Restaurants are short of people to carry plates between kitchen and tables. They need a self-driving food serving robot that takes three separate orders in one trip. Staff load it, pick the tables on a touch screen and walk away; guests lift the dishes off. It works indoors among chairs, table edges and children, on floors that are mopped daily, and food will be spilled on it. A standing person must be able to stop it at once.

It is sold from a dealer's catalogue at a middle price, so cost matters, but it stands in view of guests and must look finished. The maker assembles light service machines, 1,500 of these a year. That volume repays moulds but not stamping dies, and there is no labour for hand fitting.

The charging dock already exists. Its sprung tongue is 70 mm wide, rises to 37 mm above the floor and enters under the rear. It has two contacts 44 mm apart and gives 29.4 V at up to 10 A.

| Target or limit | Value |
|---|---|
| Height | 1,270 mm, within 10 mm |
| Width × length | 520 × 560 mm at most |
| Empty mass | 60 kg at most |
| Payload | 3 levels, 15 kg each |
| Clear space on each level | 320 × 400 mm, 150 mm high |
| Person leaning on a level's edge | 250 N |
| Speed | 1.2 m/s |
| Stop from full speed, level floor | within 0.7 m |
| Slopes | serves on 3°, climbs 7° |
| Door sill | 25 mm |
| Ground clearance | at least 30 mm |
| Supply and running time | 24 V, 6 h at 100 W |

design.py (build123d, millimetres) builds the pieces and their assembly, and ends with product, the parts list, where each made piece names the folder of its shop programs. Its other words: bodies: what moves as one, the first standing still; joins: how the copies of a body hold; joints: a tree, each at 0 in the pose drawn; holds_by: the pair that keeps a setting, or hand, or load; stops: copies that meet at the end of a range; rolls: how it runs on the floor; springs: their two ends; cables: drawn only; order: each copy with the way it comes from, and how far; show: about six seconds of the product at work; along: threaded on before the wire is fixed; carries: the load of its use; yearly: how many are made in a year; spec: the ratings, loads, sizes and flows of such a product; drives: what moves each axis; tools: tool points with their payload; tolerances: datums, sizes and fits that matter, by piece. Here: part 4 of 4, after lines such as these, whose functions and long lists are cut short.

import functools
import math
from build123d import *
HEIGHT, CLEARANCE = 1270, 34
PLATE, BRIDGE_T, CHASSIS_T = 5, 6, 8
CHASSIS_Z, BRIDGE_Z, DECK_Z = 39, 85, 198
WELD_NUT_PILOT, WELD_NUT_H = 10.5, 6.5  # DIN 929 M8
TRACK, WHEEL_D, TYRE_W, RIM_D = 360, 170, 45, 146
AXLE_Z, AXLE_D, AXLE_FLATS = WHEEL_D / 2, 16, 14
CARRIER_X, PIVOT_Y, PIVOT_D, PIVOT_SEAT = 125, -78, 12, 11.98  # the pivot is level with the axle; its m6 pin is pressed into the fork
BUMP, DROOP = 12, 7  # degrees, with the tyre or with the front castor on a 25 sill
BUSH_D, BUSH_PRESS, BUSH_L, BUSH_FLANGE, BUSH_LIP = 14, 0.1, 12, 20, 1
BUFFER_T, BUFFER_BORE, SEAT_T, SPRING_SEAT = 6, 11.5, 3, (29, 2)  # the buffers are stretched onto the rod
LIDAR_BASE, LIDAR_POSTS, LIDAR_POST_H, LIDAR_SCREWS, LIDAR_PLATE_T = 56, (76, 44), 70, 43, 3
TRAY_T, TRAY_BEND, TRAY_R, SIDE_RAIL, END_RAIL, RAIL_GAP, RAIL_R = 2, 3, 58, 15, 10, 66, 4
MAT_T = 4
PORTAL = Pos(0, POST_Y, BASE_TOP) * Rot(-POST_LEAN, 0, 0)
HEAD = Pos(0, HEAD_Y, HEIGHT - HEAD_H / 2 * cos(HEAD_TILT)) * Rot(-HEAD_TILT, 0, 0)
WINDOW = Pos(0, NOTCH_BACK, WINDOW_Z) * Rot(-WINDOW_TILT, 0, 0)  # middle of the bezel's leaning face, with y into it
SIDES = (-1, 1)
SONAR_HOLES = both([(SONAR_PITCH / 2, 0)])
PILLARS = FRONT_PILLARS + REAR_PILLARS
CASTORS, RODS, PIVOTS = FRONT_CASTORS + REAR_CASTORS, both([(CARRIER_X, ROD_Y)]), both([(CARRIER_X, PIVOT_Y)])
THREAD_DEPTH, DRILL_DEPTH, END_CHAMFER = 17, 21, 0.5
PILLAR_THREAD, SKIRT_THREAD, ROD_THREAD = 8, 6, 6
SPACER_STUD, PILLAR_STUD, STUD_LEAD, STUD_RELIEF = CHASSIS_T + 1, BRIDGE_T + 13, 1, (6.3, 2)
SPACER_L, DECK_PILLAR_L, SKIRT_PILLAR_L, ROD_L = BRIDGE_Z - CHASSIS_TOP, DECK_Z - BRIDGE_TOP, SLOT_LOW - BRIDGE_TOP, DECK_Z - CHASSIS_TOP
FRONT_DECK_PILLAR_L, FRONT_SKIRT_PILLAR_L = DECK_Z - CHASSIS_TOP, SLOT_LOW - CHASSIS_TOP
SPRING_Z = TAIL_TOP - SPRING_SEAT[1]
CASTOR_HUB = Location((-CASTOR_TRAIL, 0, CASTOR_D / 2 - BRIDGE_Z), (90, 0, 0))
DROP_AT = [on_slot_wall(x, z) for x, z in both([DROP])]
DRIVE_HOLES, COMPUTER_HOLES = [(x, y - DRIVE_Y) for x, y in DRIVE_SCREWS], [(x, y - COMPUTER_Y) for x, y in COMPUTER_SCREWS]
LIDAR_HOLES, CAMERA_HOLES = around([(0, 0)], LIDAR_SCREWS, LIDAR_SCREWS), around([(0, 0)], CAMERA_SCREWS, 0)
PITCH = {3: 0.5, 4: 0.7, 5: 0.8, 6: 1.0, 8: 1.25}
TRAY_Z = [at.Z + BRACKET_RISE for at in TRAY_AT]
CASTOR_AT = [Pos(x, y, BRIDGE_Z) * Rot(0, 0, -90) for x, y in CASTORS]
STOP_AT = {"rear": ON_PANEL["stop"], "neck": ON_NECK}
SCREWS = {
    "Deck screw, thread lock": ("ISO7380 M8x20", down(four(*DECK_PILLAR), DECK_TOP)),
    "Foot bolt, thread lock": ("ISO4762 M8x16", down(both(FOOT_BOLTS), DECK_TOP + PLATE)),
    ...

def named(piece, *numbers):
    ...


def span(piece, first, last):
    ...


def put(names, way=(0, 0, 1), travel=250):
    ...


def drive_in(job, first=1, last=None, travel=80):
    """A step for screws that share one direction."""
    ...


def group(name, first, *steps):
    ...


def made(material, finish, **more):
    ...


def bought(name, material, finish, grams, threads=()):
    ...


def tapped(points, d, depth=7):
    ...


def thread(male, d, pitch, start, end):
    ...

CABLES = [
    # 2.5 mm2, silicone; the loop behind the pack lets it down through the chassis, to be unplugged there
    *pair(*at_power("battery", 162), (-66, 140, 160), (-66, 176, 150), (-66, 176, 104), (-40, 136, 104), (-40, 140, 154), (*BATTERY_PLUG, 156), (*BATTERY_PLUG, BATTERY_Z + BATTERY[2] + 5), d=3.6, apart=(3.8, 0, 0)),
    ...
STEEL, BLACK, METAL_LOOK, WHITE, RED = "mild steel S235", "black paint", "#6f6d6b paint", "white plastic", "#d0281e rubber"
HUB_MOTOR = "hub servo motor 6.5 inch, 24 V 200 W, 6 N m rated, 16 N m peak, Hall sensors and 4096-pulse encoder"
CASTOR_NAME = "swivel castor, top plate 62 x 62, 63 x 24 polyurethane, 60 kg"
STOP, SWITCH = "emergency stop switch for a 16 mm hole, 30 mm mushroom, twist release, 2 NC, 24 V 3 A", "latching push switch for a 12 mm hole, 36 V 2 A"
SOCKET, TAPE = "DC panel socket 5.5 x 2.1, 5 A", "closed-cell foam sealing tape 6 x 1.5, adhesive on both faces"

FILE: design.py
MADE = {
    "Chassis plate": made(STEEL, BLACK, threads=tapped(PILLARS, PILLAR_THREAD, CHASSIS_T)),
    **dict.fromkeys(("Castor arm", "Rear castor bridge", "Deck", "Foot plate", "Foot tube left", "Foot tube right", "Kink tube", "Post tube", "Top tube", "Rafter", "Crossbar", "Neck pad", "Tray pad"), made(STEEL, BLACK)),
    **dict.fromkeys(("Battery cradle", "Board shelf", "Panel bracket", "Fan plate", "Camera bracket"), made("steel DC01", "zinc steel")),
    "Head bracket": made(STEEL, "zinc steel"),
    **dict.fromkeys(("Small tray", "Large tray"), made("structural steel S355", BLACK)),  # 250 N on the top tray's front edge gives 200 MPa in its rails
    **dict.fromkeys(("Tray bracket left", "Tray bracket right", "Slot wall"), made("steel DC01", BLACK)),
    "Hatch": made("aluminium 5052-H32", BLACK),
    **{name: made("free-cutting steel 11SMnPb30", "blackened steel", threads=thread(True, PILLAR_THREAD, PITCH[PILLAR_THREAD], -STUD_RELIEF[1], -stud) + thread(False, m, PITCH[m], length, length - THREAD_DEPTH))
       for name, length, stud, m in (("Bridge spacer", SPACER_L, SPACER_STUD, PILLAR_THREAD), ("Deck pillar", DECK_PILLAR_L, PILLAR_STUD, PILLAR_THREAD), ("Skirt pillar", SKIRT_PILLAR_L, PILLAR_STUD, SKIRT_THREAD),
                                     ("Front deck pillar", FRONT_DECK_PILLAR_L, SPACER_STUD, PILLAR_THREAD), ("Front skirt pillar", FRONT_SKIRT_PILLAR_L, SPACER_STUD, SKIRT_THREAD))},
    "Guide rod": made("free-cutting steel 11SMnPb30", "blackened steel"),
    **dict.fromkeys(("Wheel carrier", "Axle clamp", "Pivot fork"), made("aluminium 6061-T6", "aluminium")),
    "Lidar plate": made("aluminium 5052-H32", "aluminium"),
    "Suspension spring": made("spring steel", "blackened steel"),
    **dict.fromkeys(("Spring guide", "Contact insulator"), made("acetal (POM)", "black plastic")),
    **dict.fromkeys(("Buffer", "Spill lip"), made("rubber NR", "black rubber")),
    **dict.fromkeys(("Battery pad", "Hatch gasket"), made("foam", "dark grey foam")),
    "Charging contact": made("brass C360", "nickel"),
    **dict.fromkeys(("Power board", "Motion board", "Head board", "Light board"), made("FR4", "green plastic")),
    **dict.fromkeys(("Skirt", "Front cover", "Sensor bezel", "Inner post cover left", "Inner post cover right", "Arch front", "Arch rear", "Head housing"), made("ABS", METAL_LOOK)),
    **dict.fromkeys(("Rear band", "Outer post cover left", "Outer post cover right", "Arch top", "Head back"), made("ABS", WHITE)),
    **dict.fromkeys(("Lid", "Slot floor", "Foot cover", "Rear panel"), made("ABS", "black plastic")),
    "Sensor window": made("acrylic", "#1c1c20 plastic"),  # black to the eye, clear to infrared
    "Light diffuser": made("acrylic", "#7cc8ff plastic"),
    **dict.fromkeys(("Low mat", "Upper mat"), made("silicone", RED)),
}
BOUGHT = {
    "Hub motor stator": bought(HUB_MOTOR, "steel", "steel", 1650),
    "Hub motor rotor": bought(HUB_MOTOR, "aluminium", "black paint", 1150),
    "Hub motor bearing": bought(HUB_MOTOR, "bearing steel", "ground steel", 40),
    "Tyre": bought(HUB_MOTOR, "rubber", "black rubber", 320),
    "Castor plate": bought(CASTOR_NAME, "zinc steel", "zinc steel", 115),
    "Castor fork": bought(CASTOR_NAME, "zinc steel", "zinc steel", 140),
    "Castor wheel": bought(CASTOR_NAME, "rubber", "dark grey rubber", 75),
    "Guide bush": bought("flanged self-lubricating polymer bush 12 x 14 x 12, flange 20, bore E10 once pressed into H7", "acetal (POM)", "#d8c880 plastic", 1),
    "Pivot pin": bought("hardened and ground dowel pin 12 m6 x 50 to ISO 8734", "bearing steel", "ground steel", 44),
    "Battery": bought("lithium battery pack 24 V 30 Ah, 7S12P 18650 cells, with protection board and thermistor", "PVC", "#2060c0 plastic", 4800),
    "Servo drive": bought("dual servo drive 24 V, 2 x 15 A, 30 A peak, CAN, separate logic supply, two hard-wired quick-stop inputs, dynamic braking", "aluminium", "black paint", 430, tapped(DRIVE_HOLES, 4)),
    "Brake resistor": bought("wirewound resistor 0.47 ohm, rated 50 W, in an aluminium housing, with solder tags", "aluminium", "#c8a040 paint", 32),
    "Computer": bought("six-core navigation computer 12 V 12 W, with 4G and wireless LAN", "aluminium", "aluminium", 380, tapped(COMPUTER_HOLES, 4)),
    "Lidar": bought("lidar scanner, 360 degrees, 40 m, 5 V 2 W", "PC", "black plastic", 150, tapped(LIDAR_HOLES, 3, 9)),
    "Lidar post": bought("hexagon standoff M4 x 70, female-female, steel", "steel", "zinc steel", 20, thread(False, 4, 0.7, 0, 12) + thread(False, 4, 0.7, LIDAR_POST_H, LIDAR_POST_H - 12)),
    "Depth camera": bought("time-of-flight depth camera, field 90 x 65 degrees, USB, 5 V 3 W", "aluminium", "black paint", 60, tapped(CAMERA_HOLES, 3)),
    "Ultrasonic sensor": bought("ultrasonic range sensor 40 kHz, 5 V", "ABS", "black plastic", 12, tapped(SONAR_HOLES, 3, 8)),
    "Drop sensor": bought("time-of-flight drop sensor, 2 degree beam, 2 m, 250 Hz, 5 V", "ABS", "black plastic", 5),
    "Rear drop sensor": bought("time-of-flight drop sensor for short range, 10 to 100 mm, 50 Hz, 5 V", "ABS", "black plastic", 5),
    "Fan": bought("axial fan 60 x 60 x 15, 12 V 1.5 W, 28 m3/h", "PBT-GF30", "black plastic", 35),
    "Fan filter": bought("mesh dust filter 60 x 60 in a frame of flexible ferrite magnet", "ferrite magnet", "black plastic", 8),
    "Bumper strip": bought("hollow bumper switch profile 8 x 8, self-adhesive, cut to length, with 8k2 end resistor, 24 V 30 mA", "rubber EPDM", "black rubber", 70),
    "Front lid seal": bought(TAPE + ", 260 long", "foam", "dark grey foam", 0.5),
    "Rear lid seal": bought(TAPE + ", 650 long", "foam", "dark grey foam", 1),
    "Post grommet": {**bought("split nylon snap bushing for a 12 mm hole, 9.6 bore, 3 mm panel", "PA6", "black plastic", 0.4), "flexible": True},
    "Neck grommet": {**bought("split nylon snap bushing for a 22 mm hole, 19.6 bore, 3 mm panel", "PA6", "black plastic", 0.8), "flexible": True},
    "Motor lead tie": bought("self-adhesive tie mount 12 x 12 with cable tie, on a 6 mm cable", "PA6", "black plastic", 0.6),
    "Foot plug": bought("sealed in-line plug and socket, 6 crimped poles, 3 A, keyed, in a self-adhesive clip", "PA6", "black plastic", 8),
    "Neck plug": bought("panel socket with latching plug, 12 crimped poles, 3 A, keyed", "PA6", "black plastic", 6),
    "Weld nut": bought("hexagon weld nut M8 to DIN 929", "steel", "steel", 6, thread(False, 8, 1.25, -0.9, WELD_NUT_H)),
    "Aerial": bought("self-adhesive aerial, 4G and wireless LAN", "PET", "black plastic", 2),
    "Cable lug": bought("ring terminal M6, 2.5 mm2", "copper", "tin", 2),
    "Emergency stop body": bought(STOP, "PA6", "black plastic", 10, thread(True, 16, 1, -0.5, -9.5)),
    "Emergency stop button": bought(STOP, "PA6", "red plastic", 6),
    "Emergency stop nut": bought(STOP, "PA6", "grey plastic", 1.5, thread(False, 16, 1, 0, 4)),
    # The power switch is drawn as one piece, without its stroke
    "Power switch": bought(SWITCH, "stainless steel 304", "stainless steel", 6, thread(True, 12, 0.75, 0, -12)),
    "Power switch nut": bought(SWITCH, "brass", "nickel", 1, thread(False, 12, 0.75, 0, 3)),
    "Charging socket": bought(SOCKET, "brass", "nickel", 4, thread(True, 8, 0.75, 0, -8)),
    "Charging socket nut": bought(SOCKET, "brass", "nickel", 1, thread(False, 8, 0.75, 0, 2)),
    "Cover glass": bought("toughened cover glass 2 mm with touch sensor, on foam tape", "glass", "#141416 paint", 215),
    "Screen": bought("10.1 inch LCD with controller, USB hub and audio output, 5 V 5 W", "steel", "steel", 260),
    "Head camera": bought("camera module 2 megapixels, 145 degrees, USB", "FR4", "black plastic", 5),
    "Microphone array": bought("linear array of four microphones, USB, on a foam gasket", "FR4", "black plastic", 8),
    "Speaker": bought("box loudspeaker 32 x 70, 4 ohm 3 W, on a foam gasket", "ABS", "black plastic", 28),
    **{name: {"bought": size} for name, size in (("Standoff", "STANDOFF M3x8"), ("Insert", "INSERT M4x8"), ("Neck pin", "ISO2338 4x10"), ("Tray stud", "STUD M5x12"), ("Tray nut", "ISO7040 M5"), ("Contact nut", "ISO4035 M6"),
                                                 ("Lug lock nut", "ISO7040 M6"), ("Fork dowel", "ISO2338 5x12"), ("Fan stud", "STUD M4x25"), ("Fan nut", "ISO10511 M4"))},
    **{job: {"bought": name, **({"finish": "blackened steel"} if job.startswith(("Lid screw", "Hatch screw")) else {})} for job, (name, _) in SCREWS.items()},
    "Skirt screw": bought("flanged button head screw M6 x 12 to ISO 7380-2, black", "steel", "blackened steel", 4.6, thread(True, 6, 1, 0, -12)),
    "Bracket screw, nylon patch": bought("button head screw M6 x 10 to ISO 7380, steel 10.9, black, with a nylon patch to DIN 267-28", "steel", "blackened steel", 3.4, thread(True, 6, 1, 0, -10)),
    "Rod screw, thread lock": bought("flanged button head screw M6 x 16 to ISO 7380-2, black", "steel", "blackened steel", 5.3, thread(True, 6, 1, 0, -16)),
}

HANDS = list(enumerate(("left", "right")))
CORNERS = list(enumerate(("front left", "front right", "rear left", "rear right"), 1))
WELDED = [["Foot plate-%d" % k, f"Foot tube {side}-1", f"Kink tube-{k}", f"Post tube-{k}", f"Kink tube-{k + 2}", f"Top tube-{k}", f"Rafter-{k}", "Crossbar-1"] for k, side in ((1, "left"), (2, "right"))]
TRAYS, MATS = ["Small tray-1", "Large tray-1", "Large tray-2"], ["Low mat-1", "Upper mat-1", "Upper mat-2"]
ALONG_POST, THROUGH_POST, BEHIND_HEAD = Plane(PORTAL).z_dir, Plane(PORTAL).y_dir, Plane(HEAD).y_dir
BELOW, AHEAD, BEHIND = (0, 0, -1), (0, -1, 0), (0, 1, 0)


def motor(k):
    return [f"Hub motor stator-{k + 1}", f"Hub motor rotor-{k + 1}", f"Tyre-{k + 1}", *span("Hub motor bearing", 2 * k + 1, 2 * k + 2)]


def castor(n):
    return put(named("Castor plate", n) + named("Castor fork", n) + named("Castor wheel", n), BELOW, 30)


def rocker(k, side):
    """Built on the bench; the pin is pressed through fork and bushes."""
    n = k + 1
    return group(f"{side} rocker", f"Wheel carrier-{n}", *(put(f"Guide bush-{2 * k + j}", (s, 0, 0), 20) for j, s in enumerate(SIDES, 1)),
                 group(f"{side} pivot fork", f"Pivot fork-{n}", put(span("Fork dowel", 2 * k + 1, 2 * n), BELOW, 20)), put(f"@{side} pivot fork", BELOW, 40), put(f"Pivot pin-{n}", (1, 0, 0), 60),
                 put(f"Castor arm-{n}", BELOW, 60), drive_in("Arm screw, thread lock", 4 * k + 1, 4 * n), castor(n), drive_in("Castor screw, thread lock", 4 * k + 1, 4 * n, 100),
                 put(motor(k), (SIDES[k], 0, 0), 50), put(f"Axle clamp-{n}", BELOW, 100), drive_in("Clamp screw, thread lock", 4 * k + 1, 4 * n))


def stop_button(k, at):
    out = Plane(at).z_dir
    return put(named("Emergency stop body", k) + named("Emergency stop button", k), out, 70), put(f"Emergency stop nut-{k}", -out, 100)


def post_frame():
    """MIG-welded in a jig from the crossbar down, dressed at the mitres, and coated as one."""
    steps = [put("Neck pad-1", ALONG_POST, 20)]
    for s, chain in zip(SIDES, WELDED):
        steps += [put(chain[-2], (s, 0, 0), 40), *(put(name, -ALONG_POST, 40) for name in chain[-3:0:-1]), put(chain[0], BELOW, 20)]
    pads = [put(span("Tray pad", 3 * k + 1, 3 * k + 3), (-s, 0, 0), 20) for k, s in enumerate(SIDES)]
    return group("post frame", "Crossbar-1", *steps, *pads)


ORDER = [
    # The chassis lies on a stand, with the wheels hanging, until the deck is on
    {"put": ["Chassis plate-1"]}, put(span("Guide rod", 1, 2)), put("Panel bracket-1"), drive_in("Panel bracket screw, thread lock"),
    put(span("Rear drop sensor", 1, 2)), drive_in("Rear drop sensor screw"),
    group("contacts", "Contact insulator-1", put(span("Charging contact", 1, 2), BELOW, 30), *(put(span(name, 1, 2), travel=30) for name in ("Contact nut", "Cable lug", "Lug lock nut"))),
    put("@contacts"), drive_in("Insulator screw"),
    put(span("Buffer", 3, 4)), *(step for k, side in HANDS for step in (rocker(k, side), put(f"@{side} rocker"))), drive_in("Fork screw, thread lock"),
    drive_in("Rod screw, thread lock", 1, 2), *(put(span(name, 1, 2)) for name in ("Buffer", "Suspension spring", "Spring guide")),
    group("shelf", "Board shelf-1", put(span("Standoff", 1, 8), BELOW, 100), put(span("Battery pad", 3, 4), BELOW, 100)), put("@shelf"), drive_in("Shelf screw, thread lock", travel=200),
    put(["Power board-1", "Motion board-1"], travel=100), drive_in("Board screw", 1, 8), put(span("Bridge spacer", 1, 4)),
    group("rear bridge", "Rear castor bridge-1", castor(3), castor(4), drive_in("Castor screw, thread lock", 9, 16, 100)), put("@rear bridge"),
    put([name for piece in ("Deck pillar", "Skirt pillar", "Front deck pillar", "Front skirt pillar") for name in span(piece, 1, 2)]),
    put("Brake resistor-1", travel=30), drive_in("Resistor screw, thread lock"),
    group("skirt", "Skirt-1", put("Slot floor-1", travel=100), put(span("Ultrasonic sensor", 1, 2), travel=100), drive_in("Ultrasonic sensor screw", travel=120),
          group("slot wall", "Slot wall-1", put(span("Drop sensor", 1, 2), Plane(DROP_AT[0]).z_dir, 20), drive_in("Drop sensor screw")), put("@slot wall", travel=100), drive_in("Slot wall screw", travel=120),
          put("Bumper strip-1", BELOW, 20), put("Light diffuser-1", travel=100), put("Light board-1", travel=100), drive_in("Light board screw")),
    put("@skirt"), drive_in("Skirt screw"),
    group("rear panel", "Rear panel-1", *stop_button(1, STOP_AT["rear"]), put("Power switch-1", BEHIND, 60), put("Power switch nut-1", AHEAD, 50),
          put("Charging socket-1", BEHIND, 60), put("Charging socket nut-1", AHEAD, 50)),
    put("@rear panel", BEHIND, 80), drive_in("Panel screw"),
    group("deck", "Deck-1", put(span("Weld nut", 1, 8), BELOW, 20), put("Spill lip-1", travel=20), put(span("Motor lead tie", 1, 2), BELOW, 20),
          put(["Servo drive-1", "Computer-1"], BELOW, 30), drive_in("Unit screw, thread lock"),
          group("depth camera", "Camera bracket-1", put("Depth camera-1", -Plane(WINDOW).z_dir, 20), drive_in("Camera screw")), put("@depth camera", travel=50), drive_in("Camera bracket screw, thread lock")),
    # With the rockers hanging, the deck's own weight closes the springs
    put("@deck", travel=100), drive_in("Deck screw, thread lock"), drive_in("Rod screw, thread lock", 3, 4),
    # Fan, lidar and battery go in from below, and come out again with every cover in place
    group("fan and lidar", "Fan plate-1", put(span("Fan stud", 1, 4), BELOW, 30), put("Fan-1", travel=30), put(span("Fan nut", 1, 4), travel=20), put(span("Lidar post", 1, 4), travel=30),
          drive_in("Lidar post screw, thread lock", 1, 4), group("lidar", "Lidar plate-1", put("Lidar-1", travel=20), drive_in("Lidar screw")), put("@lidar", travel=30), drive_in("Lidar post screw, thread lock", 5, 8)),
    put("@fan and lidar", BELOW, 170), drive_in("Fan plate screw, thread lock"), put("Fan filter-1", BELOW, 20),
    group("battery", "Battery cradle-1", put(span("Battery pad", 1, 2), travel=40), put("Battery-1", travel=40)), put("@battery", BELOW, 140), drive_in("Cradle screw, thread lock"),
    group("front cover", "Front cover-1", put("Sensor bezel-1", travel=40), put("Sensor window-1", Plane(WINDOW).y_dir, 20)),
    put("@front cover", travel=120), put("Rear band-1", travel=120), drive_in("Cover screw"),
    put([*span("Front lid seal", 1, 2), "Rear lid seal-1"], travel=30), group("lid", "Lid-1", put(span("Aerial", 1, 2), BELOW, 40)), put("@lid", travel=50),
    post_frame(), put("@post frame", travel=50), drive_in("Foot bolt, thread lock"), *(put(f"Post grommet-{k}", (-s, 0, 0), 15) for k, s in enumerate(SIDES, 1)), put(span("Foot plug", 1, 2), travel=30),
    put([*span("Post grommet", 3, 4), "Neck grommet-1"], -ALONG_POST, 15),
    *(step for (k, side), s in zip(HANDS, SIDES) for step in ({"put": [f"Inner post cover {side}-1"], "path": [[-s * 60, 0, 0], [0, -450, 0]]}, put(f"Outer post cover {side}-1", (s, 0, 0), 50), drive_in("Post cover screw", 8 * k + 1, 8 * k + 8))),
    *({"put": [f"Foot cover-{k}"], "path": [[0, 0, 1], [-s * 40, 0, 0], [0, 0, 2], [0, -450, 0]]} for k, s in enumerate(SIDES, 1)), drive_in("Lid screw"),
    group("hatch", "Hatch-1", put("Hatch gasket-1", BELOW, 20)), put("@hatch", travel=30), drive_in("Hatch screw"),
    group("arch rear", "Arch rear-1", put(span("Insert", 1, 4), -THROUGH_POST, 50)), put("@arch rear", THROUGH_POST, 100), put("Arch front-1", -THROUGH_POST, 120),
    drive_in("Arch tie screw", travel=120), drive_in("Arch screw", travel=120), put("Arch top-1", ALONG_POST, 100), drive_in("Arch top screw"),
    group("head", "Head housing-1", group("screen", "Cover glass-1", put("Screen-1", BEHIND_HEAD, 20)), put("@screen", -BEHIND_HEAD, 30),
          put(["Head camera-1", "Microphone array-1", "Speaker-1", "Speaker-2"], BEHIND_HEAD, 70),
          group("head bracket", "Head bracket-1", put(span("Standoff", 9, 12), -BEHIND_HEAD, 20), put(span("Neck pin", 1, 2), -ALONG_POST, 20), put("Neck plug-1", ALONG_POST, 20), drive_in("Neck plug screw"),
                put("Head board-1", BEHIND_HEAD, 100), drive_in("Board screw", 9, 12)),
          put("@head bracket", BEHIND_HEAD, 50), drive_in("Head screw"),
          group("head back", "Head back-1", *stop_button(2, STOP_AT["neck"])),
          put("@head back", BEHIND_HEAD, 120), drive_in("Chin screw"), drive_in("Head back screw", travel=120)),
    # The posts' plug is drawn out of the neck and latched into the head's foot; its cables are fed back into the arch as the head is lowered
    put("@head", ALONG_POST, 120), drive_in("Neck screw, thread lock", travel=130),
    *(step for (k, side), s in zip(HANDS, SIDES) for step in ({"put": span(f"Tray bracket {side}", 1, 3), "path": [[-s * 20, 0, 0], [0, -500, 0]]}, drive_in("Bracket screw, nylon patch", 6 * k + 1, 6 * k + 6))),
    *(step for k, name in enumerate(TRAYS) for step in (group(f"tray {k + 1}", name, put(span("Tray stud", 4 * k + 1, 4 * k + 4), travel=30)), {"put": [f"@tray {k + 1}"], "path": [[0, 0, 15], [0, -600, 0]]},
                                                        put(span("Tray nut", 4 * k + 1, 4 * k + 4), BELOW, 20), {"put": [MATS[k]], "path": [[0, 0, 16], [0, -600, 0]]})),
]

product = {
    "name": "Restaurant food serving robot",
    "yearly": 1500,
    "pieces": {**{name: {"folder": name.lower().replace(" ", "_"), **piece} for name, piece in MADE.items()}, **BOUGHT},
    "bodies": {
        "frame": ["Chassis plate-1"],
        **{f"{side} carrier": [*(f"{piece}-{k + 1}" for piece in ("Wheel carrier", "Axle clamp", "Castor arm", "Castor plate", "Hub motor stator")), *span("Guide bush", 2 * k + 1, 2 * k + 2),
                               *(name for job in ("Clamp", "Arm", "Castor") for name in span(f"{job} screw, thread lock", 4 * k + 1, 4 * k + 4))] for k, side in HANDS},
        **{f"{side} wheel": motor(k)[1:] for k, side in HANDS},
        **{f"{corner} fork": [f"Castor fork-{n}"] for n, corner in CORNERS},
        **{f"{corner} castor": [f"Castor wheel-{n}"] for n, corner in CORNERS},
        **{f"{where} stop button": [f"Emergency stop button-{k}"] for k, where in enumerate(STOP_AT, 1)},
    },
    "joins": [
        *([a, b, "weld"] for chain in WELDED for a, b in zip(chain, chain[1:])), ["Neck pad-1", "Crossbar-1", "weld"],
        *([name, "Deck-1", "weld"] for name in span("Weld nut", 1, 8)), *([f"Tray pad-{3 * k + n + 1}", WELDED[k][3 if n else 1], "weld"] for k, _ in HANDS for n in range(3)),
        *([f"{piece}-{n + 1}", f"{seat}-{n // 2 + 1}", "press"] for piece, seat in (("Guide bush", "Wheel carrier"), ("Fork dowel", "Pivot fork")) for n in range(4)),
        *([f"Pivot pin-{k}", f"Pivot fork-{k}", "press"] for k in (1, 2)),
        # Standoffs and studs are clinched into their sheet, and the inserts are set with heat
        *([name, "Board shelf-1", "press"] for name in span("Standoff", 1, 8)), *([name, "Head bracket-1", "press"] for name in span("Standoff", 9, 12)),
        *([name, "Fan plate-1", "press"] for name in span("Fan stud", 1, 4)),
        *([name, "Arch rear-1", "press"] for name in span("Insert", 1, 4)), *([name, "Head bracket-1", "press"] for name in span("Neck pin", 1, 2)),
        *([f"Tray stud-{n + 1}", TRAYS[n // 4], "press"] for n in range(12)), *([mat_name, name, "rests"] for mat_name, name in zip(MATS, TRAYS)),
        *([f"Buffer-{n + 1}", f"Guide rod-{n % 2 + 1}", "press"] for n in range(4)),
        ["Fan filter-1", "Fan plate-1", "magnet"], *([f"Post grommet-{k + 1}", f"Foot tube {side}-1", "snap"] for k, side in HANDS),
        *([name, "Crossbar-1", "snap"] for name in (*span("Post grommet", 3, 4), "Neck grommet-1")),
        # Bezel, window, diffuser and screen are bonded; all others stick by their own adhesive back or by foam tape
        ["Spill lip-1", "Deck-1", "glue"], *(join for k in (1, 2) for join in ([f"Motor lead tie-{k}", "Deck-1", "glue"], [f"Foot plug-{k}", f"Foot plate-{k}", "glue"])),
        *([f"Battery pad-{n}", "Battery cradle-1" if n < 3 else "Board shelf-1", "glue"] for n in range(1, 5)), ["Bumper strip-1", "Skirt-1", "glue"], ["Hatch gasket-1", "Hatch-1", "glue"],
        *([seal, name, "glue"] for seal, cover in (("Front lid seal-1", "Front cover-1"), ("Front lid seal-2", "Front cover-1"), ("Rear lid seal-1", "Rear band-1")) for name in (cover, "Lid-1")),
        ["Slot floor-1", "Skirt-1", "glue"], ["Sensor bezel-1", "Front cover-1", "glue"], ["Sensor window-1", "Sensor bezel-1", "glue"], ["Light diffuser-1", "Skirt-1", "glue"],
        *([name, "Lid-1", "glue"] for name in span("Aerial", 1, 2)), ["Screen-1", "Cover glass-1", "glue"],
        *([name, "Head housing-1", "glue"] for name in ("Cover glass-1", "Head camera-1", "Microphone array-1", "Speaker-1", "Speaker-2")),
    ],

    "joints": [
        # The floor holds each rocker, by its tyre and its castor; lifted, the robot lets it down onto its buffer
        *({"name": f"{side} suspension", "type": "hinge", "on": "frame", "moves": f"{side} carrier", "at": [*PIVOTS[k], AXLE_Z], "axis": [1, 0, 0], "range": [-DROOP, BUMP], "holds_by": "load"} for k, side in HANDS),
        *({"name": f"{side} wheel", "type": "hinge", "on": f"{side} carrier", "moves": f"{side} wheel", "at": [SIDES[k] * TRACK / 2, 0, AXLE_Z], "axis": [1, 0, 0]} for k, side in HANDS),
        *({"name": f"{corner} swivel", "type": "hinge", "on": f"{HANDS[n - 1][1]} carrier" if n < 3 else "frame", "moves": f"{corner} fork", "at": [*CASTORS[n - 1], BRIDGE_Z - 10], "axis": [0, 0, 1]} for n, corner in CORNERS),
        *({"name": f"{corner} castor", "type": "hinge", "on": f"{corner} fork", "moves": f"{corner} castor", "at": (CASTOR_AT[n - 1] * CASTOR_HUB).position, "axis": [1, 0, 0]} for n, corner in CORNERS),
        *({"name": f"{where} emergency stop", "type": "slide", "on": "frame", "moves": f"{where} stop button", "at": at.position, "axis": -Plane(at).z_dir, "range": [0, 4.2],
           "holds_by": [f"Emergency stop button-{k}", f"Emergency stop body-{k}"]} for k, (where, at) in enumerate(STOP_AT.items(), 1)),
    ],
    "stops": [{"joint": f"{side} suspension", "at": angle, "between": [f"Wheel carrier-{k + 1}", f"Buffer-{k + n}"]} for k, side in HANDS for angle, n in ((BUMP, 1), (-DROOP, 3))],
    "springs": [{"copy": f"Suspension spring-{k + 1}", "from": ["frame", [*RODS[k], DECK_Z - SEAT_T]], "to": [f"{side} carrier", [*RODS[k], SPRING_Z]]} for k, side in HANDS],
    "drives": [{"joint": f"{side} wheel", "by": motor(k)[:2], "rated": 6, "peak": 16, "speed": 810, "brake": False} for k, side in HANDS],  # 810 degrees a second is 1.2 m/s
    "rolls": {"along": [0, -1, 0], "wheels": [*([f"{side} wheel", f"Tyre-{k + 1}"] for k, side in HANDS), *([f"{corner} castor", f"Castor wheel-{n}"] for n, corner in CORNERS)]},
    "tools": [{"on": name, "at": [0, 0, z + TRAY_T + MAT_T], "payload_kg": 15} for name, z in zip(MATS, TRAY_Z)],
    "carries": [{"on": [name], "newtons": 150} for name in MATS],
    "cables": CABLES,
    "order": ORDER,  # the cables are laid and plugged in before the piece that covers them goes on
    "show": [
        {"move": {"roll": 700}, "seconds": 2.2, "light": True},
        {"light": True, "seconds": 1},
        {"move": {f"{corner} swivel": 180 for _, corner in CORNERS}, "seconds": 0.6},
        {"move": {"roll": 0}, "seconds": 2.2},
    ],
    "tolerances": {"Wheel carrier": {"features": [{"at": [0, PIVOT_Y, 0], "d": BUSH_D, "size": "H7"}]}},
    "spec": {"size": [None, None, HEIGHT], "grams": 60000, "volts": 24, "watts": 100, "run_hours": 6},
}
